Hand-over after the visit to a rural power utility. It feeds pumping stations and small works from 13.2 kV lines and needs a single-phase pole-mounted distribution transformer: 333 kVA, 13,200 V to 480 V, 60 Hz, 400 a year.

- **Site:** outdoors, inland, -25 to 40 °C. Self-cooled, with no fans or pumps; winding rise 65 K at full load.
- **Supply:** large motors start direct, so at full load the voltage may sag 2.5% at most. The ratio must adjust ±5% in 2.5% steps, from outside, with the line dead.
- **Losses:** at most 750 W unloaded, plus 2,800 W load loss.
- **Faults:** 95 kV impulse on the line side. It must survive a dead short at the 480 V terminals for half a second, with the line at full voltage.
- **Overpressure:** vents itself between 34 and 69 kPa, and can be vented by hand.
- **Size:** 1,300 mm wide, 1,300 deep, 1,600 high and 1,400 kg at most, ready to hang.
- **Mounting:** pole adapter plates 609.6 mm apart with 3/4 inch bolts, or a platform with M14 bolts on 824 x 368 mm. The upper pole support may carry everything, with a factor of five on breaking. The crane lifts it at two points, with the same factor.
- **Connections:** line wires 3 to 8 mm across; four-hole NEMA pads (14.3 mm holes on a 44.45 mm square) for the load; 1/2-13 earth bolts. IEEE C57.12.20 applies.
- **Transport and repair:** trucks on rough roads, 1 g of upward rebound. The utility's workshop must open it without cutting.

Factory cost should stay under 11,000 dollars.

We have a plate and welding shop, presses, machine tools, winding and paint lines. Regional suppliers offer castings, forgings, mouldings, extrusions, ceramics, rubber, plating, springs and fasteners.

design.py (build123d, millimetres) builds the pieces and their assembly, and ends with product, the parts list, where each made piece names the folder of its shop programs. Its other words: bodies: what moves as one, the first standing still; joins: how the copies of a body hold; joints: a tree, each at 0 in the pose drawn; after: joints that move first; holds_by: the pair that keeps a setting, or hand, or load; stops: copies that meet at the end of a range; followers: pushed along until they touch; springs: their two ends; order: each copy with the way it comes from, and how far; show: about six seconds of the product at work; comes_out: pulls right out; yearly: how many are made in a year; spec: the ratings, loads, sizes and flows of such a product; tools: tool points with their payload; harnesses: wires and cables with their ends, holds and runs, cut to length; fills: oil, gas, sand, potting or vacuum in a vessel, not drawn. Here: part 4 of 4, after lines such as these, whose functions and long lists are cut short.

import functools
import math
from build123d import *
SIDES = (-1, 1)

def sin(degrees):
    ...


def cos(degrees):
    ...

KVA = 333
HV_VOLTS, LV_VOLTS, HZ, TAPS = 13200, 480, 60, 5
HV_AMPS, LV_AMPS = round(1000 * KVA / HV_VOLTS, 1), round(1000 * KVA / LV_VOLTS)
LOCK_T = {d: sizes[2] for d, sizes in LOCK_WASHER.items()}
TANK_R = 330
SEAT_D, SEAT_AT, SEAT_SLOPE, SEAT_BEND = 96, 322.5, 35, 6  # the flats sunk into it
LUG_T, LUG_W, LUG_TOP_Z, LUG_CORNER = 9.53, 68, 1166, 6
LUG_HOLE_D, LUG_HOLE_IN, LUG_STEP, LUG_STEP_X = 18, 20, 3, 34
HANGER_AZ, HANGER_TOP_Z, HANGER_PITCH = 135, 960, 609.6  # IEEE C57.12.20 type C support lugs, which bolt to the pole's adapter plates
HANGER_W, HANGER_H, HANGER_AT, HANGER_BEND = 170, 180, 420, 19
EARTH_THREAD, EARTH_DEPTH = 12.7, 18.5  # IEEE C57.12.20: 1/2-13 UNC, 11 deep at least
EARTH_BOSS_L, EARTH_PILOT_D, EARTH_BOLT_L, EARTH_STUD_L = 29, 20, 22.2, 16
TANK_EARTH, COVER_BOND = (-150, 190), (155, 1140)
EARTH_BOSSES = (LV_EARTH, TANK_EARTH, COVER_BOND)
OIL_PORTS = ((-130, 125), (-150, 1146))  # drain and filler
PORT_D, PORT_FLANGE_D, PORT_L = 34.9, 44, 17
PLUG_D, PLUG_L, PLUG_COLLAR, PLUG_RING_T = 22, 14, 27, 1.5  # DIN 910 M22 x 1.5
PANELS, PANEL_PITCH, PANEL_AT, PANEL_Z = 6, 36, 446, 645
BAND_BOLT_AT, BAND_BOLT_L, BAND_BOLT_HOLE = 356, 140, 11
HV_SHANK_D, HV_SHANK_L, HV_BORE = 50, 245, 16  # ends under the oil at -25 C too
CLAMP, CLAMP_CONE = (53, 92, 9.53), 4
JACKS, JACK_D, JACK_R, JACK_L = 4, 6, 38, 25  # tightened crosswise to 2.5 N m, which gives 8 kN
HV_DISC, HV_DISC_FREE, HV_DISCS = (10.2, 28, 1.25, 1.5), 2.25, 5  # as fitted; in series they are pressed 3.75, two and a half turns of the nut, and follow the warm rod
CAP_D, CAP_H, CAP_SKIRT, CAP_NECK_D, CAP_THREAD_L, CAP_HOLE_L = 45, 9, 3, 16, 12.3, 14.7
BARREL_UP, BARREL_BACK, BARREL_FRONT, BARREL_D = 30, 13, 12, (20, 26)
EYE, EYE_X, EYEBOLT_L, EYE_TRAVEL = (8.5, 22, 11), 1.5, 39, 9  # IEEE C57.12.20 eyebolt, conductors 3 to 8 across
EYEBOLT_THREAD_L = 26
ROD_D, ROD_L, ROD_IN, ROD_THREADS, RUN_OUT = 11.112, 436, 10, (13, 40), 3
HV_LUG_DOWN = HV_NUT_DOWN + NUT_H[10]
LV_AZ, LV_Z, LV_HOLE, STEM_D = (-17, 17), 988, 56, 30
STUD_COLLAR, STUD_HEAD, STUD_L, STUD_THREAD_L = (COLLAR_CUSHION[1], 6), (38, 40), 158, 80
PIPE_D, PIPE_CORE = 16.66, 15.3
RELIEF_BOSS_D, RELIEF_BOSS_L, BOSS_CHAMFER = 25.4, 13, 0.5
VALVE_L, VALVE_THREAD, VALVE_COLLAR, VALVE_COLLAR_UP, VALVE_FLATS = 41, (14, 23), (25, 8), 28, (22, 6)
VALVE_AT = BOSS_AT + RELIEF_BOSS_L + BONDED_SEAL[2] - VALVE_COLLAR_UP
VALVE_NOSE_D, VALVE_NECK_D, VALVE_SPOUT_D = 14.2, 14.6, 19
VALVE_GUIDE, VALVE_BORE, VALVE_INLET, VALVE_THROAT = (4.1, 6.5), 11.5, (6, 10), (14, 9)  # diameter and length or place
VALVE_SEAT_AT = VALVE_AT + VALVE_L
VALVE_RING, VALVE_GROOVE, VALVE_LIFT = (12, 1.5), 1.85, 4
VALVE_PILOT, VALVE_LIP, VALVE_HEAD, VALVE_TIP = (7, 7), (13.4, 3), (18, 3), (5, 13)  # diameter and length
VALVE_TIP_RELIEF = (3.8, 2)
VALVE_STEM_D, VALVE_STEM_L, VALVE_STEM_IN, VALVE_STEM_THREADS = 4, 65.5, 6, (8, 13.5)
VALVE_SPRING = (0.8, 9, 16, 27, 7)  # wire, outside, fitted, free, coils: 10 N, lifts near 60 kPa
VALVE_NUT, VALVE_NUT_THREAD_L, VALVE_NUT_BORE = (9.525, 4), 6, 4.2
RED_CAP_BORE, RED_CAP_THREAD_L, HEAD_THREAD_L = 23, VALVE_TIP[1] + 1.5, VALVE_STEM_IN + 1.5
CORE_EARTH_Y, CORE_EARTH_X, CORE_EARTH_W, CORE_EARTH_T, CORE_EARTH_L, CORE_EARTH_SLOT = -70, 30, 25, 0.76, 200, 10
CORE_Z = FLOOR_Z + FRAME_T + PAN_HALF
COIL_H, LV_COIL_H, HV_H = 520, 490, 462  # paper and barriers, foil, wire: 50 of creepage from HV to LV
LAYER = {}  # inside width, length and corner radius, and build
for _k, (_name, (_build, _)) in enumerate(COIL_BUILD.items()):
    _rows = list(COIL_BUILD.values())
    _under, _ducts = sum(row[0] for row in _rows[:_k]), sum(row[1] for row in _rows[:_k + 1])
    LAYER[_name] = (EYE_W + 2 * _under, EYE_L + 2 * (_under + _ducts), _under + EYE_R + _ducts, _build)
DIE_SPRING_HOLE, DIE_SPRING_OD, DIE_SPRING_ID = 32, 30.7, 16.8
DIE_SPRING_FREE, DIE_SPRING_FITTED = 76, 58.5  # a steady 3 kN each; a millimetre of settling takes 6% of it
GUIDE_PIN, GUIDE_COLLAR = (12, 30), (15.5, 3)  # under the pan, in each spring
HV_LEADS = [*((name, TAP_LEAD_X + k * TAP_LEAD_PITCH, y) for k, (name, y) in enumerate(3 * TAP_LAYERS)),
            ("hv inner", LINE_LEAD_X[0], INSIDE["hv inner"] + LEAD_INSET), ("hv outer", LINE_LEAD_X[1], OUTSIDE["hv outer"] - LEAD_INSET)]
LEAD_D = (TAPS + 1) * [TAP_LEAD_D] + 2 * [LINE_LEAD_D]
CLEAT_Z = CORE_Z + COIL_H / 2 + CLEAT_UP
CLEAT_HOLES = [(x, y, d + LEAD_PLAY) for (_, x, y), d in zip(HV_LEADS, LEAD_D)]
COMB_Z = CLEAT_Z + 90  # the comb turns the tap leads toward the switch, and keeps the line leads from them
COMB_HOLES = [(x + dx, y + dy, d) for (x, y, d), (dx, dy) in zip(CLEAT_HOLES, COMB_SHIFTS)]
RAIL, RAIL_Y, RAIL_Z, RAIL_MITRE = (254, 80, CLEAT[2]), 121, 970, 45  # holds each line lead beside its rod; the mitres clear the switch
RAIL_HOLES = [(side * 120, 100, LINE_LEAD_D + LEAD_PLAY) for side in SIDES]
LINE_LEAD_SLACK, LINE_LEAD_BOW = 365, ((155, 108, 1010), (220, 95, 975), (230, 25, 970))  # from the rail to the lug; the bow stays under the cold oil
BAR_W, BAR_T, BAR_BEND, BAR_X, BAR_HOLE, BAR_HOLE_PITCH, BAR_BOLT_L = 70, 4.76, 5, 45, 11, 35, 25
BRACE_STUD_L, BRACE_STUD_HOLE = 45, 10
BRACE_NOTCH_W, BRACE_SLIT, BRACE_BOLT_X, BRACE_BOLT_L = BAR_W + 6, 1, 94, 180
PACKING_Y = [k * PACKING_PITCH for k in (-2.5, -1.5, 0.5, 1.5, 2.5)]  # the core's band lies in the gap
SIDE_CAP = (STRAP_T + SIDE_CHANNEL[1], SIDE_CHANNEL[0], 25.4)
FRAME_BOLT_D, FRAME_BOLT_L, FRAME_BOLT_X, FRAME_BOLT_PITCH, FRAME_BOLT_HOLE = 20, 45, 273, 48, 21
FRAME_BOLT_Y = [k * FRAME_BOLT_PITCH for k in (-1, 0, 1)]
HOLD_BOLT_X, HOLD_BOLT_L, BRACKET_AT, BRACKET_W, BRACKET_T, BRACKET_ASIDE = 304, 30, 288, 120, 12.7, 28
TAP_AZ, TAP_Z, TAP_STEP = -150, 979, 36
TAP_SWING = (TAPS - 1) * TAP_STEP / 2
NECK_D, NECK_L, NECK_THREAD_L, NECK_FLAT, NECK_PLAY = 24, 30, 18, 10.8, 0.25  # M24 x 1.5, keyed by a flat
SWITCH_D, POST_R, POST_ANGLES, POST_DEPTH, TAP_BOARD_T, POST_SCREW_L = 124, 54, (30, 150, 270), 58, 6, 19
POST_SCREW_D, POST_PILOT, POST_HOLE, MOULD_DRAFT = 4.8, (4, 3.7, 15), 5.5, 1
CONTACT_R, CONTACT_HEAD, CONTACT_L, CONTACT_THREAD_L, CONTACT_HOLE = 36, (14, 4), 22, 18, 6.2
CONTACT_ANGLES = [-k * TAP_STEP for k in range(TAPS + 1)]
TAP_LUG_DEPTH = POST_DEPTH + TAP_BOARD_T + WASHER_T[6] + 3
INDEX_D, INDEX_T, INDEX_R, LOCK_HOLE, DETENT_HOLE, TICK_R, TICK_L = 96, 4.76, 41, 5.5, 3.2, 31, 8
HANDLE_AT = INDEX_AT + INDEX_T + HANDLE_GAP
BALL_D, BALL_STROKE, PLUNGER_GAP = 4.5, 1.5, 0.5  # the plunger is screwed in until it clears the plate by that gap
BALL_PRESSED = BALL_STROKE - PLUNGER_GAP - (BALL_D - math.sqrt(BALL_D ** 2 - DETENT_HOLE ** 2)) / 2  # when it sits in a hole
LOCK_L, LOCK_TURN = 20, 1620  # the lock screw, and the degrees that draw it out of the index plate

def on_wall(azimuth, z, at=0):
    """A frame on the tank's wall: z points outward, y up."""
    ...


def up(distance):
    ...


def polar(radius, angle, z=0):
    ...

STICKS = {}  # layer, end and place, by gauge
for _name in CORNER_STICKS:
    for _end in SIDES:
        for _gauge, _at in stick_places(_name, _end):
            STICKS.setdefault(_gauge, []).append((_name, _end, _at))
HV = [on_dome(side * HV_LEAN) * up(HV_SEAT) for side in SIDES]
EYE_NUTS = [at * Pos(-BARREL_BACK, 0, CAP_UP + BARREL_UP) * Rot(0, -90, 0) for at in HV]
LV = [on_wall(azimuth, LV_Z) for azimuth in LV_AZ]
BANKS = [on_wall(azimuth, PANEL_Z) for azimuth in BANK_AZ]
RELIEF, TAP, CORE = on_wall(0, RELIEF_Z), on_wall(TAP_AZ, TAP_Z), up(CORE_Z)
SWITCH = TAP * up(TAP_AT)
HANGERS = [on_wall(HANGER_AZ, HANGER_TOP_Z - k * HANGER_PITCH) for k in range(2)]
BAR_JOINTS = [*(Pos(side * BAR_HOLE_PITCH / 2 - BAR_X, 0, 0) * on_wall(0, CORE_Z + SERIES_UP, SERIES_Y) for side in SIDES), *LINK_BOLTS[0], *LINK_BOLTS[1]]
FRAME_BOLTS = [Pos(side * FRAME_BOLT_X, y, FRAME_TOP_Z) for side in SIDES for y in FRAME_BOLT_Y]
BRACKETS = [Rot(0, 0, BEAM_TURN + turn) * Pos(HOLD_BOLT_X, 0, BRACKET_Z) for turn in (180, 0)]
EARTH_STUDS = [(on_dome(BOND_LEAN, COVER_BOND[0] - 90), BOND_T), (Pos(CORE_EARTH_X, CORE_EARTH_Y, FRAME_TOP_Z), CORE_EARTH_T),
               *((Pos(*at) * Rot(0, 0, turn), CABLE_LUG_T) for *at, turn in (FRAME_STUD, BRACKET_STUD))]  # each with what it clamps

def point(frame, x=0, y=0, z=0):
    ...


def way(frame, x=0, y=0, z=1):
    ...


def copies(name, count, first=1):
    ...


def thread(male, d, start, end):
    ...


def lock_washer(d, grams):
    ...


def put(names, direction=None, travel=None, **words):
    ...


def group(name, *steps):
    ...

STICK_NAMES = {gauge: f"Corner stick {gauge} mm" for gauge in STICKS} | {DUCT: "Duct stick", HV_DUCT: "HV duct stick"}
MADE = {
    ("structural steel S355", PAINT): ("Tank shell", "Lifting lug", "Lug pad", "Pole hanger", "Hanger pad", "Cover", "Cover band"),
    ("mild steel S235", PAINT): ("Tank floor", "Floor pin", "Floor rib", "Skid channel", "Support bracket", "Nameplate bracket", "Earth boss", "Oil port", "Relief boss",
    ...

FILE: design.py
THREADS = {
    "Earth boss": [thread(False, EARTH_THREAD, 0, -EARTH_DEPTH)],
    "Oil port": [thread(False, PLUG_D, 0, PORT_L)],
    "Relief boss": [thread(False, PIPE_D, 0, RELIEF_BOSS_L)],
    "Relief valve body": [thread(True, PIPE_D, *VALVE_THREAD)],
    "Relief valve head": [thread(False, VALVE_STEM_D, -VALVE_PILOT[1], HEAD_THREAD_L - VALVE_PILOT[1]),
                          thread(True, VALVE_TIP[0], VALVE_HEAD[1] + VALVE_TIP_RELIEF[1], VALVE_HEAD[1] + VALVE_TIP[1])],
    "Relief valve stem": [thread(True, VALVE_STEM_D, 0, -VALVE_STEM_THREADS[0]), thread(True, VALVE_STEM_D, -VALVE_STEM_L, VALVE_STEM_THREADS[1] - VALVE_STEM_L)],
    "Relief valve nut": [thread(False, VALVE_STEM_D, -VALVE_NUT[1], VALVE_NUT_THREAD_L - VALVE_NUT[1])],
    "Relief cap": [thread(False, VALVE_TIP[0], 0, RED_CAP_THREAD_L)],
    "Clamp flange": [thread(False, JACK_D, point(polar(JACK_R, k * 360 / JACKS)), point(polar(JACK_R, k * 360 / JACKS, CLAMP[2]))) for k in range(JACKS)],
    "Frame cap": [thread(False, FRAME_BOLT_D, [0, y, 0], [0, y, -SIDE_CAP[2]]) for y in FRAME_BOLT_Y],
    "HV terminal": [thread(False, 10, 0, CAP_THREAD_L)],
    "HV rod": [thread(True, 10, 0, -ROD_THREADS[0]), thread(True, 10, -ROD_L, ROD_THREADS[1] - ROD_L)],
    "Eyebolt": [thread(True, 10, [-EYEBOLT_L, 0, 0], [EYEBOLT_THREAD_L - EYEBOLT_L, 0, 0])],
    "LV stud": [thread(True, STEM_D, -STUD_L, STUD_THREAD_L - STUD_L)],
    "Tap contact": [thread(True, 6, CONTACT_L - CONTACT_THREAD_L, CONTACT_L)],
    "Tap switch body": [thread(True, NECK_D, NECK_L - NECK_THREAD_L, NECK_L)],
}
STAINLESS, BRASS = {"material": "stainless steel 304", "finish": "stainless steel"}, {"material": "brass", "finish": "brass"}
STAINLESS_SPRING = {"material": "stainless spring steel 301", "finish": "stainless steel"}
NITRILE = {"material": "rubber NBR", "finish": "black rubber"}
DISC_STEEL = {"material": "spring steel 51CrV4", "finish": "phosphated, dark grey"}
PLUNGER = "ball plunger M8 x 16, slot, stainless steel, 15 to 30 N"
PORT_SEAL = "bonded seal G 3/8, 17.28 x 23.8 x 2.03, nitrile, 400 bar"
BOUGHT = {
    "Plug sealing ring": {"bought": "flat sealing ring DIN 7603 22 x 27 x 1.5, copper, for M22", "material": "copper, annealed", "finish": "copper", "grams": 2.48},
    "Oil plug": {"bought": "screw plug DIN910 M22x1.5, steel, hexagon head 19", "material": "mild steel S235", "finish": "zinc steel", "grams": 76,
                 "threads": [thread(True, PLUG_D, 0, -PLUG_L)]},
    "Earth clamp screw": {"bought": "ISO4017 M8x20", **STAINLESS},
    "Earth bolt": {"bought": "hexagon bolt 1/2-13 UNC x 7/8 inch", **STAINLESS, "grams": 38, "threads": [thread(True, EARTH_THREAD, 0, -EARTH_BOLT_L)]},
    "Earth bolt lock washer": {"bought": "helical spring lock washer 1/2 inch, regular, ASME B18.21.1", **STAINLESS_SPRING, "grams": 6},
    "Earth bolt washer": {"bought": "ISO7089 M12", **STAINLESS},
    "Earth stud": {"bought": f"weld stud M8 x {EARTH_STUD_L}, ISO 13918 PT, stainless steel", **STAINLESS, "grams": 5.3, "threads": [thread(True, 8, 2, EARTH_STUD_L)]},
    "Earth washer": {"bought": "ISO7089 M8", **STAINLESS},
    "Earth lock washer": lock_washer(8, 1.64) | STAINLESS_SPRING,
    "Earth nut": {"bought": "ISO4032 M8", **STAINLESS},
    "Band washer": {"bought": "ISO7089 M10", **STAINLESS},
    "Band bolt": {"bought": f"ISO4017 M10x{BAND_BOLT_L}", **STAINLESS},
    "Band lock washer": lock_washer(10, 2.6) | STAINLESS_SPRING,
    "Band nut": {"bought": "ISO4032 M10", **BRASS},
    "Jack screw": {"bought": f"ISO4017 M{JACK_D}x{JACK_L}"},
    "Garter spring": {"bought": "garter spring for bushing clamps, close wound, wire 1.6, coils 8 across, ring 42 inside", **STAINLESS_SPRING, "grams": 27},
    "HV key pin": {"bought": "slotted spring pin ISO 8752 5 x 24, stainless steel", **STAINLESS_SPRING, "grams": 2.2},
    "Eyebolt washer": lock_washer(10, 2.6) | STAINLESS_SPRING,
    "Eyebolt nut": {"bought": "ISO4032 M10", **STAINLESS},
    "HV wide washer": {"bought": "large or penny washer ISO7093 M10, 30 x 2.5, zinc steel", "material": "zinc steel", "finish": "zinc steel", "grams": 12.2},
    "HV disc spring": {"bought": f"disc spring DIN 2093, 28 x 10.2 x 1.25, free height {HV_DISC_FREE}, 2390 N", **DISC_STEEL, "grams": 5.2},
    "HV nut": {"bought": "ISO4032 M10", **BRASS},
    "HV washer": {"bought": "ISO7089 M10", **BRASS},
    "HV lock washer": lock_washer(10, 2.6),
    "LV nut": {"bought": "ISO4035 M30x2", **BRASS},
    "LV disc spring": {"bought": "disc spring DIN 2093 A, 63 x 31 x 3.5, 15000 N", **STAINLESS_SPRING, "grams": 64.91},  # stainless, which gives a tenth less than the standard's force
    "Relief O-ring": {"bought": "ORING 12x1.5", **NITRILE},  # 50 Shore A, which the spring presses home with 8 N
    "Relief lock nut": {"bought": "ISO4032 M4", **BRASS},
    "Bonded seal ring": {"bought": PORT_SEAL, "material": "zinc steel", "finish": "zinc steel", "grams": 2.25},
    "Bonded seal lip": {"bought": PORT_SEAL, **NITRILE, "grams": 0.173},
    "Brace stud": {"bought": f"weld stud M8 x {BRACE_STUD_L}, ISO 13918 PT, stainless steel", **STAINLESS, "grams": 14.6, "threads": [thread(True, 8, 2, BRACE_STUD_L)]},
    "Brace stud washer": {"bought": "ISO7089 M8"},
    "Brace lock washer": lock_washer(8, 1.64),
    "Brace stud nut": {"bought": "ISO4032 M8"},
    "Brace washer": {"bought": "ISO7089 M10"},
    "Brace bolt": {"bought": f"ISO4017 M10x{BRACE_BOLT_L}"},
    "Brace disc spring": {"bought": "disc spring DIN 2093 A, 20 x 10.2 x 1.1, 1520 N", **DISC_STEEL, "grams": 2.01},
    "Brace nut": {"bought": "ISO4032 M10"},
    "Bar washer": {"bought": "ISO7089 M10"},
    "Bar bolt": {"bought": f"ISO4017 M10x{BAR_BOLT_L}"},
    "Bar disc spring": {"bought": "conical spring washer DIN 6796 M10, 10.5 x 23 x 2.5", "material": "spring steel", "finish": "phosphated, dark grey", "grams": 6.45},
    "Bar nut": {"bought": "ISO4032 M10"},
    "Frame bolt": {"bought": f"ISO4017 M{FRAME_BOLT_D}x{FRAME_BOLT_L}"},  # class 8.8
    "Frame washer": {"bought": f"ISO7089 M{FRAME_BOLT_D}"},
    "Frame lock washer": lock_washer(FRAME_BOLT_D, 15.2),
    "Coil clamp spring": {"bought": f"die spring ISO 10243 heavy load, hole {DIE_SPRING_HOLE}, rod 16, free length {DIE_SPRING_FREE}, 172 N/mm",
                          "material": "spring steel", "finish": "oiled spring steel", "grams": 150.6},
    "Guide pin": {"bought": f"weld stud {GUIDE_PIN[0]} x {GUIDE_PIN[1]}, unthreaded, ISO 13918 UD, mild steel",
                  "material": "mild steel S235", "finish": "dark grey paint", "grams": 28},
    "Hold-down washer": {"bought": "ISO7089 M12"},
    "Hold-down lock washer": lock_washer(12, 3.99),
    "Hold-down bolt": {"bought": f"ISO4017 M12x{HOLD_BOLT_L}"},
    "Tap plate screw": {"bought": f"TAPPING {POST_SCREW_D}x{POST_SCREW_L}"},
    "Contact washer": {"bought": "ISO7089 M6", **BRASS},
    "Contact thin nut": {"bought": "ISO4035 M6", **BRASS},
    "Contact lock washer": lock_washer(6, 0.86),
    "Contact nut": {"bought": "ISO4032 M6", **BRASS},
    "Tap O-ring": {"bought": "ORING 9x2", **NITRILE},
    "Rotor pin": {"bought": "slotted spring pin ISO 8752 4 x 24, heavy duty, 11.24 kN", "material": "spring steel", "finish": "oiled spring steel", "grams": 1.41},
    "Handle pin": {"bought": "slotted spring pin ISO 8752 4 x 20, stainless steel", **STAINLESS_SPRING, "grams": 1.17},
    "Tap stop pin": {"bought": "slotted spring pin ISO 8752 5 x 12, stainless steel", **STAINLESS_SPRING, "grams": 1.07},
    "Tap key pin": {"bought": "slotted spring pin ISO 8752 4 x 10, stainless steel", **STAINLESS_SPRING, "grams": 0.57},
    "Tap neck nut": {"bought": "ISO4035 M24x1.5", **STAINLESS},
    "Tap lock screw": {"bought": "knurled thumb screw M5 x 20, with collar, head 20 x 11.5", "material": "stainless steel 303", "finish": "stainless steel", "grams": 16.7,
                       "threads": [thread(True, 5, 0, -LOCK_L)]},
    "Detent plunger": {"bought": PLUNGER, **STAINLESS, "grams": 4.79, "threads": [thread(True, 8, -16, 0)]},
    "Detent ball": {"bought": PLUNGER, "material": "hardened stainless steel", "finish": "stainless steel", "grams": 0.37},
}
PIECES = {name: {"folder": name.lower().replace(" ", "_").replace("-", "_"), "material": material, "finish": finish, **({"threads": THREADS[name]} if name in THREADS else {})}
          for (material, finish), names in MADE.items() for name in names} | BOUGHT
PIECES["Core band"]["flexible"] = True  # steel strapping
PIECES["Core earth strip"]["flexible"] = True  # a thin strap, led through the pan's slot by hand

COIL = dict(zip(LAYER, ("Coil former-1", "Inner LV winding-1", "Inner barrier-1", "Inner HV winding-1", "Outer HV winding-1", "Outer barrier-1", "Outer LV winding-1", "Coil wrap-1")))
UNDER = dict(zip(list(COIL)[1:], COIL.values()))  # what each layer is wound on
STICK_COPIES = {f"{STICK_NAMES[gauge]}-{k}": stick for gauge, rows in STICKS.items() for k, stick in enumerate(rows, 1)}
EDGE_STRIPS = {"lv inner": copies("Inner edge strip", 2), "lv outer": copies("Outer edge strip", 2)}
PACKINGS = copies("Strap packing", 2 * len(PACKING_Y))
SHEETS = [[*copies("Radiator sheet", 2 * PANELS - 1, 1 + k * (2 * PANELS - 1)), f"Radiator end sheet-{k + 1}"] for k in range(len(BANKS))]
ABOVE, BELOW, FRONT, REAR, LEFT, RIGHT = [0, 0, 1], [0, 0, -1], [0, -1, 0], [0, 1, 0], [-1, 0, 0], [1, 0, 0]

JOINS = [
    # MAG fillet welds on the tank; the floor pins are plug welded from below
    *([name, "Tank floor-1", "weld"] for name in ("Tank shell-1", *copies("Floor pin", 2), *copies("Skid channel", 2), *copies("Floor rib", 2))),
    *([rib, skid, "weld"] for rib in copies("Floor rib", 2) for skid in copies("Skid channel", 2)),
    *(["Tank shell-1", name, "weld"] for name in ("Tank rim-1", "Tap seat-1", *copies("Lug pad", 2), *copies("Hanger pad", 2), *copies("Support bracket", 2), "Nameplate bracket-1",
                                                  *copies("Earth boss", 3), *copies("Oil port", 2), "Relief boss-1", *copies("Header pipe", 2 * len(BANKS)))),
    *([f"{pad}-{n}", f"{name}-{n}", "weld"] for pad, name in (("Lug pad", "Lifting lug"), ("Hanger pad", "Pole hanger")) for n in (1, 2)),
    ["Tank shell-1", "LV insert-1", "weld"],  # TIG butt weld, 309L filler
    # Radiators: seam welds at a panel's edges, spot welds in its grooves, TIG from inside the bore at the collars, MAG at headers and ties
    *([a, b, "weld"] for bank in SHEETS for a, b in zip(bank[1:], bank)),
    *([pipe, bank[0], "weld"] for k, bank in enumerate(SHEETS) for pipe in copies("Header pipe", 2, 1 + 2 * k)),
    *([tie, sheet, "weld"] for k, bank in enumerate(SHEETS) for tie in copies("Tie strip", 4, 1 + 4 * k) for sheet in bank[::2]),
    *([lug, "Cover band-1", "weld"] for lug in copies("Band lug", 2)),
    *([base, stud, "weld"] for stud, base in zip(copies("Earth stud", 4), ("Cover-1", "Frame pan-1", "Frame pan-1", "Support bracket-2"))),
    # The frame's boxes: 8 mm fillets along the channel's toes, 6 mm round the foot; the cap is welded all round in a ground bevel, which is left out
    *([f"Frame channel-{n}", f"Frame strap-{n}", "weld"] for n in (1, 2)),
    *([f"{name}-{n}", end, "weld"] for n in (1, 2) for name in ("Frame strap", "Frame channel") for end in ("Frame base-1", f"Frame cap-{n}")),
    *([name, "Frame pan-1", "weld"] for name in ("Hold-down bar-1", *copies("Brace stud", 2), *copies("Guide pin", 4))),
    *([f"LV spade-{n}", f"LV stud-{n}", "solder"] for n in (1, 2)),
    *([f"HV rod-{n}", f"HV terminal-{n}", "solder"] for n in (1, 2)),  # screwed in and sweated, so that the terminal can't unscrew
    # The bars are TIG welded to the foil's ends before it is wound on; the paper's resin bonds the layers
    ["X1 bar-1", COIL["lv inner"], "weld"],
    ["Inner series bar-1", COIL["lv inner"], "weld"],
    ["Outer series bar-1", COIL["lv outer"], "weld"],
    ["X2 bar-1", COIL["lv outer"], "weld"],
    *([COIL[layer], under, "glue"] for layer, under in UNDER.items()),
    *([stick, UNDER[layer], "glue"] for stick, (layer, _, _) in STICK_COPIES.items()),
    *([strip, COIL[layer], "glue"] for layer, strips in EDGE_STRIPS.items() for strip in strips),
    *([collar, COIL["hv inner"], "glue"] for collar in copies("Inner end collar", 4)),
    *([collar, COIL["hv outer"], "glue"] for collar in copies("Outer end collar", 4)),
    *([f"Core band-{n}", f"Core loop-{n}", "crimp"] for n in (1, 2)),  # strapping, drawn tight and closed on itself by a lock seam
    *([f"Leg barrier-{n}", f"Core loop-{n}", "glue"] for n in (1, 2)),
    *([name, COIL["barrier outer"], "glue"] for name in (*copies("Window block", 4), *copies("End block", 4), *copies("Pressure block", 4))),
    *([name, loop, "glue"] for name in (*copies("Yoke barrier", 4), *copies("Core pad", 2)) for loop in copies("Core loop", 2)),
    *([packing, f"Frame strap-{k // len(PACKING_Y) + 1}", "glue"] for k, packing in enumerate(PACKINGS)),
    *(["Lead cleat-1", name, "glue"] for name in copies("Pressure block", 2, 3)),
    *([post, board, "glue"] for post in copies("Comb post", 2) for board in ("Lead cleat-1", "Lead comb-1", "Lead rail-1")),
    ["Lead trough-1", "Lead rail-1", "glue"],
    *([pin, "Tap index plate-1", "press"] for pin in copies("Tap stop pin", 2)),
    *([f"HV rod tube-{n}", f"HV rod-{n}", "glue"] for n in (1, 2)),
    *([f"{name}-{n}", f"{porcelain}-{n}", "glue"] for n in (1, 2)
      for name, porcelain in (("HV shank sleeve", "HV porcelain"), ("LV collar cushion", "LV porcelain"), ("LV wall cushion", "LV back ring"))),
    *([f"HV key pin-{n}", f"HV rod-{n}", "press"] for n in (1, 2)),
    ["Tap key pin-1", "Tap seat-1", "press"],
    ["Rotor pin-1", "Tap shaft-1", "press"],
    ["Rotor pin-1", "Tap rotor-1", "press"],
    ["Handle pin-1", "Tap shaft-1", "press"],
    ["Handle pin-1", "Tap handle-1", "press"],
    *([screw, f"Clamp flange-{k // JACKS + 1}", "glue"] for k, screw in enumerate(copies("Jack screw", 2 * JACKS))),
    ["Tap neck nut-1", "Tap switch body-1", "glue"],
    ["Detent plunger-1", "Tap handle-1", "glue"],
    *([name, "Relief valve head-1", "glue"] for name in ("Relief valve stem-1", "Relief cap-1")),
]


def outward(azimuth, sign=1):
    return way(on_wall(azimuth, 0), z=sign)


def tank_steps():
    # The tank is leak tested and painted once its radiators are on, which has no step here
    fittings = [("LV insert-1", 0), ("Tap seat-1", TAP_AZ), ("Lug pad-1", -90), ("Lifting lug-1", -90), ("Lug pad-2", 90), ("Lifting lug-2", 90),
                (copies("Hanger pad", 2), HANGER_AZ), (copies("Pole hanger", 2), HANGER_AZ), ("Nameplate bracket-1", 0), ("Relief boss-1", 0),
                *zip(copies("Earth boss", 3), (boss[0] for boss in EARTH_BOSSES)), *zip(copies("Oil port", 2), (port[0] for port in OIL_PORTS))]
    return [put("Tank floor-1"), put(copies("Floor pin", 2), ABOVE, 40), put(copies("Floor rib", 2), BELOW, 60),
            put("Skid channel-1", FRONT, 200), put("Skid channel-2", REAR, 200), put("Tank shell-1", ABOVE, 100), put("Tank rim-1", ABOVE, 30),
            put("Support bracket-1", RIGHT, 60), put("Support bracket-2", LEFT, 60), put("Earth stud-4", ABOVE, 30),
            *(put(names, outward(azimuth), 60) for names, azimuth in fittings)]


def radiator_steps(k):
    at, name = BANKS[k], f"radiator {k + 1}"
    panels = [f"panel {k * PANELS + n + 1}" for n in range(PANELS)]
    return [*(group(panel, put(inner), put(outer, way(at), 60)) for panel, inner, outer in zip(panels, SHEETS[k][::2], SHEETS[k][1::2])),
            group(name, put(f"@{panels[0]}"), *(put(f"@{panel}", way(at), 60) for panel in panels[1:]), put(copies("Header pipe", 2, 1 + 2 * k), way(at, z=-1), 60),
                  put(copies("Tie strip", 2, 1 + 4 * k), way(at, -1, 0, 0), 40), put(copies("Tie strip", 2, 3 + 4 * k), way(at, 1, 0, 0), 40)),
            put(f"@{name}", way(at), 150)]


def coil_steps():
    # Only the foil of an LV section is wound; its two bars, welded on before, stay straight and are laid in their ducts
    bars = {"lv inner": (put("X1 bar-1", ABOVE, COIL_H + 20), put("Inner series bar-1", FRONT, 100)),
            "lv outer": (put("Outer series bar-1", ABOVE, COIL_H + 20), put("X2 bar-1", FRONT, 100))}
    collars = {"hv inner": "Inner end collar", "hv outer": "Outer end collar"}
    foils, steps = [group(layer, put(COIL[layer]), *both) for layer, both in bars.items()], [put(COIL["former"])]
    for layer in UNDER:
        for side, direction in zip(SIDES, (FRONT, REAR)):
            if sticks := [stick for stick, (name, end, _) in STICK_COPIES.items() if (name, end) == (layer, side)]:
                steps.append(put(sticks, direction, 30))
        steps.append(put(f"@{layer}" if layer in bars else COIL[layer], in_place="wound"))
        if layer in EDGE_STRIPS:
            steps.append(put(EDGE_STRIPS[layer], in_place="wound"))
        if layer in collars:
            steps += [put(copies(collars[layer], 2), LEFT, 60), put(copies(collars[layer], 2, 3), RIGHT, 60)]
    return foils, steps


def bar_bolt_steps(joint):
    at, first = BAR_JOINTS[2 * joint], 1 + 2 * joint
    behind = [way(at, z=-16), [130 if joint == 2 else -130, 0, 0], [0, 0, 400]]
    return [put(copies("Bar washer", 2, first), way(at), 20), put(copies("Bar bolt", 2, first), way(at), 35),
            put(copies("Bar disc spring", 2, first), path=behind), put(copies("Bar nut", 2, first), path=behind)]


def earth_nut_steps(n):
    return [put(f"{name}-{n}", way(EARTH_STUDS[n - 1][0]), 30) for name in ("Earth washer", "Earth lock washer", "Earth nut")]


def brace_steps():
    behind = (copies("Brace washer", 2, 3), copies("Brace disc spring", 2), copies("Brace nut", 2))
    return [put("Brace block-1", path=[[0, 0, BRACE_STUD_L + 2], [300, 0, 0]]), *(put(copies(name, 2), ABOVE, 30) for name in ("Brace stud washer", "Brace lock washer", "Brace stud nut")),
            put("Brace cleat-1", FRONT, 40), put("Brace cleat-2", path=[[0, 15, 0], [0, 0, 150]]), put(copies("Brace washer", 2), FRONT, 20),
            put(copies("Brace bolt", 2), FRONT, BRACE_BOLT_L), *(put(names, path=[[0, 18, 0], [0, 0, 150]]) for names in behind)]


def core_and_coil_steps():
    # Core and coil are baked dry before they go into the tank, which has no step here
    foils, winding = coil_steps()
    return [*foils,
            group("lead cleat", put("Lead cleat-1"), put("Pressure block-3", LEFT, 20), put("Pressure block-4", RIGHT, 20)),
            group("coil", *winding, *bar_bolt_steps(0), put(copies("Window block", 2), BELOW, 40), put(copies("Window block", 2, 3), ABOVE, 40),
                  put("Core loop-1", in_place="wound"), put("Core band-1", in_place="tied"), put("Core earth strip-1", ABOVE, CORE_EARTH_L),
                  put("Core loop-2", in_place="wound"), put("Core band-2", in_place="tied"),
                  put(copies("Leg barrier", 2), FRONT, 400), put(copies("Yoke barrier", 2), BELOW, 110), put(copies("Yoke barrier", 2, 3), ABOVE, 110),
                  put(copies("End block", 4), BELOW, 110), put(copies("Pressure block", 2), FRONT, 150), put("@lead cleat", ABOVE, 110),
                  put("Core pad-1", BELOW, 30), put("Core pad-2", ABOVE, 30)),
            group("upper frame", put("Frame pan-1"), put("Hold-down bar-1", ABOVE, 40), put([*copies("Earth stud", 2, 2), *copies("Brace stud", 2)], ABOVE, 40),
                  put(copies("Guide pin", 4), BELOW, 40)),
            *(group(f"frame box {n}", put(f"Frame strap-{n}"), put(f"Frame channel-{n}", side, 60), put(f"Frame cap-{n}", ABOVE, 40)) for n, side in ((1, LEFT), (2, RIGHT))),
            group("core and coil", put("Frame base-1"), put("@frame box 1", ABOVE, 60), put("@frame box 2", ABOVE, 60), put("@coil", ABOVE, 750),
                  put(PACKINGS, ABOVE, 650), put(copies("Coil clamp spring", 4), ABOVE, 70), put("@upper frame", ABOVE, 200),
                  *(put(copies(name, len(FRAME_BOLTS)), ABOVE, 50) for name in ("Frame washer", "Frame lock washer", "Frame bolt")), *earth_nut_steps(2),
                  put(copies("Comb post", 2), ABOVE, 30), put("Lead comb-1", ABOVE, 140), put("Lead rail-1", ABOVE, 30), put("Lead trough-1", ABOVE, 70), *brace_steps()),
            put("@core and coil", ABOVE, 1200), *(put(shim, path=[way(at, -5, 45, 0), [0, 0, 100]]) for shim, at in zip(copies("Hold-down shim", 2), BRACKETS)),
            put(copies("Hold-down washer", 2), ABOVE, 60), put(copies("Hold-down lock washer", 2), ABOVE, 60),
            put(copies("Hold-down bolt", 2), ABOVE, 80), *earth_nut_steps(3), *earth_nut_steps(4)]


def tap_switch_steps():
    out, inward, across = way(TAP), way(TAP, z=-1), way(TAP, 1, 0, 0)
    return [group("tap shaft", put("Tap shaft-1"), put(copies("Tap O-ring", 2), in_place="opened")),
            group("tap contacts", put("Tap contact plate-1"), put(copies("Tap contact", 6), out, 30),
                  put(copies("Contact washer", 6), inward, 25), put(copies("Contact thin nut", 6), inward, 25)),
            group("tap switch", put("Tap switch body-1"), put("@tap shaft", out, 100), put("Tap rotor-1", inward, 50), put("Rotor pin-1", across, 80),
                  put("Tap bridge spring-1", inward, 40), put("Tap bridge-1", inward, 30), put("@tap contacts", inward, 30),
                  put(copies("Tap plate screw", 3), inward, 30), put("Tap gasket-1", out, 45)),
            put("@tap switch", path=[way(TAP, z=-55), [0, 0, 350]]), put("Tap key pin-1", out, 30),
            group("tap index", put("Tap index plate-1"), put(copies("Tap stop pin", 2), out, 30)), put("@tap index", out, 45),
            put("Tap neck nut-1", out, 40), put("Tap handle-1", out, 40), put("Handle pin-1", across, 40),
            put(["Detent plunger-1", "Detent ball-1"], out, 35), put("Tap lock screw-1", out, 35),
            put(copies("Contact washer", 6, 7), inward, 20), put(copies("Contact lock washer", 6), inward, 20), put(copies("Contact nut", 6), inward, 20)]


def lv_bushing_steps(n):
    out, inward, clamp = way(LV[n - 1]), way(LV[n - 1], z=-1), ("LV pressure ring", "LV disc spring", "LV nut")
    return [group(f"spade {n}", put(f"LV stud-{n}"), put(f"LV spade-{n}", out, 30), put(f"LV stud seal-{n}", inward, STUD_L + 10)),
            group(f"LV insulator {n}", put(f"LV porcelain-{n}"), put(f"LV collar cushion-{n}", out, 30), put(f"LV gasket-{n}", inward, 30), put(f"LV stop washer-{n}", inward, 30)),
            group(f"back ring {n}", put(f"LV back ring-{n}"), put(f"LV wall cushion-{n}", out, 30)),
            put(f"@LV insulator {n}", out, 50), put(f"@spade {n}", out, STUD_L + 20), put(f"@back ring {n}", inward, 120),
            *(put(f"{name}-{n}", inward, 120) for name in ("LV end cushion", *clamp)),
            put(f"LV nut-{n + 4}", inward, 60), put(f"LV link-{n}", inward, 45), *(put(f"{name}-{n + 2}", inward, 40) for name in clamp), *bar_bolt_steps(n)]


def fitting_steps():
    earth = outward(TANK_EARTH[0])
    return [group("relief poppet", put("Relief valve head-1"), put("Relief O-ring-1", in_place="opened"), put("Relief valve stem-1", REAR, 20)),
            group("relief valve", put("Relief valve body-1"), put("@relief poppet", FRONT, 80), put("Relief valve spring-1", REAR, 30), put("Relief valve nut-1", REAR, 30),
                  put("Relief lock nut-1", REAR, 20)),
            put(["Bonded seal ring-1", "Bonded seal lip-1"], FRONT, 20), put("@relief valve", FRONT, 70), put("Relief cap-1", FRONT, 25),
            *(put(f"{name}-{k + 1}", outward(port[0]), 30) for k, port in enumerate(OIL_PORTS) for name in ("Plug sealing ring", "Oil plug")),
            put("Earth connector-1", earth, 30), put("Earth bolt lock washer-1", earth, 30), put("Earth bolt-1", earth, 40), put("Earth clamp screw-1", earth, 30)]


def hv_bushing_steps(n):
    # The rod's last nut and its two washers come off again for the lead's lug, while the cover hangs over the rim
    at = HV[n - 1]
    top, bottom = way(at), way(at, z=-1)
    return [group(f"HV insulator {n}", put(f"HV porcelain-{n}"), put(f"HV shank sleeve-{n}", in_place="wound")),
            put(f"HV stop washer-{n}", top, 30), put(f"HV gasket-{n}", top, 30), put(f"@HV insulator {n}", top, HV_SHANK_L + 5), put(f"Clamp flange-{n}", bottom, HV_SHANK_L),
            put(f"Garter spring-{n}", in_place="opened"), put(copies("Jack screw", JACKS, 1 + (n - 1) * JACKS), bottom, 40),
            group(f"HV conductor {n}", put(f"HV terminal-{n}"), put(f"HV rod-{n}", bottom, 30), put(f"HV cap seal-{n}", bottom, ROD_L), put(f"HV cap washer-{n}", bottom, ROD_L),
                  put(f"HV key pin-{n}", way(at, 1, 0, 0), 30), put(f"HV rod tube-{n}", in_place="wound")),
            put(f"@HV conductor {n}", top, ROD_L),
            *(put(f"{name}-{n}", bottom, 45) for name in ("HV cushion", "HV wide washer")),
            *(put(disc, bottom, 45) for disc in copies("HV disc spring", HV_DISCS, 1 + (n - 1) * HV_DISCS)),
            *(put(f"{name}-{n}", bottom, 45) for name in ("HV nut", "HV washer", "HV lock washer")), put(f"HV nut-{n + 2}", bottom, 30),
            put(f"Eyebolt-{n}", way(at, 1, 0, 0), 60), put(f"Eyebolt washer-{n}", way(at, -1, 0, 0), 35), put(f"Eyebolt nut-{n}", way(at, -1, 0, 0), 35)]


def cover_steps():
    # The oil is filled under vacuum before the cover goes on, which has no step here
    stud, boss = way(EARTH_STUDS[0][0]), outward(COVER_BOND[0])
    return [group("cover", put("Cover-1"), put("Earth stud-1", stud, 30), *hv_bushing_steps(1), *hv_bushing_steps(2)),
            put("Cover gasket-1", ABOVE, 30), put("@cover", ABOVE, 270),
            group("band", put("Cover band-1"), put(copies("Band lug", 2), REAR, 30)), put("@band", in_place="opened"),
            put("Band washer-1", LEFT, 30), put("Band bolt-1", LEFT, 150), *(put(name, RIGHT, 40) for name in ("Band washer-2", "Band lock washer-1", "Band nut-1")),
            put("Cover earth strap-1", stud, 30), *earth_nut_steps(1),
            put("Earth bolt washer-1", boss, 20), put("Earth bolt lock washer-2", boss, 20), put("Earth bolt-2", boss, 30)]


# Circuit. The line (13,200 V, 25.2 A, fused outside the tank) enters at H1, the left eyebolt: rod, H1 lead, inner HV winding,
# one of its three tap leads, the bridge, one of the outer HV winding's three tap leads, that winding, H2 lead, right eyebolt.
# The load (480 V, 694 A) leaves at X1, the left spade: stud, link, X1 bar, inner LV winding, the two series bars,
# outer LV winding, X2 bar, link, stud, right spade. The core is earthed once, by its strip; frame and cover are bonded to the tank.

def hv_lead(name, k, end, *way_on, **holds):
    """A lead in crepe paper, brazed to its turn while the coil is wound, through hole k of cleat and comb and on to a ring lug."""
    layer, x, y = HV_LEADS[k]
    return {"name": name, "after": COIL[layer],
            "ends": {"coil": {"on": COIL[layer], "by": "weld", "at": [x, y, CORE_Z + HV_H / 2], "out": ABOVE}, "lug": end | {"fitted_in_place": True}},
            "holds": {"cleat": lead_hold("Lead cleat-1", CLEAT_HOLES[k], CLEAT_Z), "comb": lead_hold("Lead comb-1", COMB_HOLES[k], COMB_Z), **holds},
            "runs": [["coil", 73, "cleat", *way_on, "lug"]],
            "cables": [{"kind": "1x10 brown crepe-paper covered transformer lead", "d": LEAD_D[k], "from": "coil", "to": "lug",
                        "cores": [[name.split()[0], "1", "1", "brown", HV_AMPS]]}]}


def lead_hold(board, hole, z):
    return {"by": board, "at": [*hole[:2], z], "along": ABOVE, "after": board}


def tap_lead(k, length):
    """Contacts 1 to 6 take the halves in turn, so that the bridge gives 924, 902, 880, 858 or 836 turns."""
    at, leave = SWITCH * polar(CONTACT_R, CONTACT_ANGLES[k], -TAP_LUG_DEPTH), (CONTACT_ANGLES[k] - 90) / 2
    end = {"on": f"Tap contact-{k + 1}", "by": "ring M6", "at": point(at), "out": way(at, cos(leave), sin(leave), 0), "row": way(at, z=-1), "after": "Tap lock screw-1"}
    return hv_lead(f"Tap{k + 1} lead", k, end, 96, "comb", length)


def line_lead(n, to_comb, to_rail):
    """Its last length is dressed in a level bow, away from the other lead; it lets the cover rise 300, so that the lug is bolted in the open, above the rim."""
    at, side = HV[n - 1] * up(-HV_LUG_DOWN), SIDES[n - 1]
    end = {"on": f"HV rod-{n}", "by": "ring M10", "at": point(at), "out": way(at, side, 0, 0), "row": way(at, z=-1)}
    return hv_lead(f"H{n} lead", TAPS + n, end, to_comb, "comb", to_rail, "rail", LINE_LEAD_SLACK, *([side * x, y, z] for x, y, z in LINE_LEAD_BOW),
                   rail=lead_hold("Lead rail-1", RAIL_HOLES[n - 1], RAIL_Z))


FRAME_BOND = {"name": "Frame earth", "after": "Hold-down bolt-1",
              "ends": {"frame": {"on": "Earth stud-3", "by": "ring M8", "at": point(EARTH_STUDS[2][0]), "out": way(EARTH_STUDS[2][0], 0, 1, 0), "row": ABOVE},
                       "tank": {"on": "Earth stud-4", "by": "ring M8", "at": point(EARTH_STUDS[3][0]), "out": way(EARTH_STUDS[3][0], 0, 1, 0), "row": ABOVE}},
              "runs": [["frame", 98, "tank"]],
              "wires": [["PE", "frame.1", "tank.1", "16 mm2 green-yellow"]]}

EYE_TURN = EYE_TRAVEL / 1.5 * 360
WEIGHT = 12400  # N, with oil
HANGER_LEAN = math.degrees(math.atan(HANGER_AT / HANGER_PITCH))  # of the upper hanger's load: all the weight, and the pull of its overhang

product = {
    "name": "333 kVA single-phase pole-mounted oil transformer",
    "yearly": 400,
    "pieces": PIECES,
    "bodies": {
        "tank": ["Tank shell-1"],
        # The bridge also floats on its spring in the rotor's pocket
        "tap rotor": ["Tap shaft-1", *copies("Tap O-ring", 2), "Tap rotor-1", "Rotor pin-1", "Tap bridge-1", "Tap bridge spring-1", "Tap handle-1", "Handle pin-1", "Detent plunger-1"],
        "lock screw": ["Tap lock screw-1"],
        "detent ball": ["Detent ball-1"],
        "relief poppet": ["Relief valve head-1", "Relief valve stem-1", "Relief O-ring-1", "Relief valve nut-1", "Relief lock nut-1", "Relief cap-1"],
        **{f"H{n} eyebolt": [f"Eyebolt-{n}"] for n in (1, 2)},
        **{f"H{n} nut": [f"Eyebolt nut-{n}"] for n in (1, 2)},
    },
    "joins": JOINS,

    "joints": [
        {"name": "tap", "type": "hinge", "on": "tank", "moves": "tap rotor", "at": point(SWITCH), "axis": way(TAP), "range": [-TAP_SWING, TAP_SWING],
         "after": {"tap lock": LOCK_TURN}, "holds_by": ["Detent ball-1", "Tap index plate-1"]},
        {"name": "tap lock", "type": "screw", "on": "tap rotor", "moves": "lock screw", "at": point(TAP, 0, INDEX_R, HANDLE_AT), "axis": way(TAP),
         "pitch": 0.8, "range": [0, LOCK_L / 0.8 * 360], "comes_out": True},
        {"name": "detent", "type": "slide", "on": "tap rotor", "moves": "detent ball", "at": point(TAP, 0, -INDEX_R, HANDLE_AT), "axis": way(TAP), "range": [-BALL_PRESSED, BALL_STROKE - BALL_PRESSED]},
        # The poppet is also free to turn
        {"name": "relief", "type": "slide", "on": "tank", "moves": "relief poppet", "at": point(RELIEF, z=VALVE_AT), "axis": FRONT, "range": [0, VALVE_LIFT]},
        # The range opens the eye to the thickest conductor; with its nut off, the eyebolt slides right out
        *({"name": f"H{n} clamp", "type": "slide", "on": "tank", "moves": f"H{n} eyebolt", "at": point(at), "axis": way(at, z=-1), "range": [0, EYE_TRAVEL],
           "after": {f"H{n} nut": EYE_TURN}, "holds_by": [f"Eyebolt nut-{n}", f"Eyebolt washer-{n}"]} for n, at in enumerate(EYE_NUTS, 1)),
        *({"name": f"H{n} nut", "type": "screw", "on": f"H{n} eyebolt", "moves": f"H{n} nut", "at": point(at), "axis": way(at), "pitch": 1.5,
           "range": [0, (EYEBOLT_L - EYE_X - BARREL_BACK - LOCK_T[10]) / 1.5 * 360], "comes_out": True} for n, at in enumerate(EYE_NUTS, 1)),
    ],
    "stops": [
        {"joint": "tap", "at": TAP_SWING, "between": ["Tap handle-1", "Tap stop pin-1"]},
        {"joint": "tap", "at": -TAP_SWING, "between": ["Tap handle-1", "Tap stop pin-2"]},
        {"joint": "relief", "at": 0, "between": ["Relief valve head-1", "Relief valve body-1"]},
        {"joint": "relief", "at": VALVE_LIFT, "between": ["Relief valve nut-1", "Relief valve body-1"]},
    ],
    "followers": [{"joint": "detent", "between": ["Detent ball-1", "Tap index plate-1"], "toward": -1}],
    "springs": [{"copy": "Relief valve spring-1", "from": ["relief poppet", point(RELIEF, z=VALVE_AT - VALVE_SPRING[2])], "to": ["tank", point(RELIEF, z=VALVE_AT)]}],
    "harnesses": [FRAME_BOND, *(tap_lead(k, length) for k, length in enumerate((184, 165, 135, 115, 128, 145))), line_lead(1, 95, 199), line_lead(2, 94, 184)],
    "fills": [{"in": "Tank shell-1", "of": "mineral oil", "litres": 247}],  # stands 1066 over the floor at 25 C; at -25 (1044) it covers every live part, at 140 (1128) it stays under the relief valve
    "order": [*tank_steps(), *(step for k in range(len(BANKS)) for step in radiator_steps(k)), *core_and_coil_steps(), *tap_switch_steps(),
              *lv_bushing_steps(1), *lv_bushing_steps(2), *fitting_steps(), *cover_steps()],
    "show": [
        {"move": {"relief": VALVE_LIFT, "tap lock": LOCK_TURN, "H1 nut": EYE_TURN, "H2 nut": EYE_TURN}, "seconds": 1},
        {"move": {"relief": 0, "H1 clamp": EYE_TRAVEL, "H2 clamp": EYE_TRAVEL}, "seconds": 0.5},
        {"move": {"tap": TAP_SWING}, "seconds": 1},
        {"move": {"tap": -TAP_SWING}, "seconds": 1.5},
        {"move": {"tap": 0, "H1 clamp": 0, "H2 clamp": 0}, "seconds": 1},
        {"move": {"tap lock": 0, "H1 nut": 0, "H2 nut": 0}, "seconds": 1},
    ],
    "spec": {
        "grams": 1255000,
        "volts": HV_VOLTS, "amps": HV_AMPS, "lv_volts": LV_VOLTS, "lv_amps": LV_AMPS, "kva": KVA, "hz": HZ, "bil_kv": 95, "watts_lost": 3150, "cooling": "ONAN",
        "ka": 39,  # at the spades, behind an impedance of 1.8%
        "ip": "IP00",  # the tank is sealed, but the terminals are bare and guarded by their height on the pole
        "size": [1180, 1145, 1445],
        "swap": {"pull": ABOVE, "grip": "Lifting lug-1", "release": "bolts", "live": False, "tools": True},
        "use": "outdoor", "celsius": [-25, 40],
        "loads": [{"in": "Tank shell-1", "bar": 0.69},
                  *({"on": lug, "newtons": WEIGHT / 2, "way": ABOVE, "at": [side * (TANK_R + LUG_W - LUG_HOLE_IN), 0, LUG_TOP_Z - LUG_HOLE_IN + LUG_HOLE_D / 2]}
                    for lug, side in zip(copies("Lifting lug", 2), SIDES)),
                  {"on": "Pole hanger-1", "newtons": round(WEIGHT / cos(HANGER_LEAN)), "way": way(HANGERS[0], 0, cos(HANGER_LEAN), sin(HANGER_LEAN)),
                   "at": point(HANGERS[0], z=HANGER_AT - LUG_T / 2)}],
        "flows": [{"of": "air", "bar": 0.69, "in": point(RELIEF, 0, VALVE_BORE / 2, VALVE_AT + VALVE_INLET[1]), "out": point(RELIEF, 0, (VALVE_SPOUT_D + RED_CAP_BORE) / 4, VALVE_SEAT_AT),
                   "open": {"relief": VALVE_LIFT}, "shut": {"relief": 0}}],
        "mates": [*([name, "NEMA pad 4"] for name in copies("LV spade", 2)),
                  *(["LV insert-1", "tank hole 1/1250", point(at, z=SEAT_AT), way(at)] for at in LV),
                  *([name, "bushing 1/1250"] for name in copies("LV porcelain", 2)),
                  ["Earth boss-1", "1/2-13"], ["Relief boss-1", "G3/8"], *([port, "M22x1.5"] for port in copies("Oil port", 2))],
    },
}
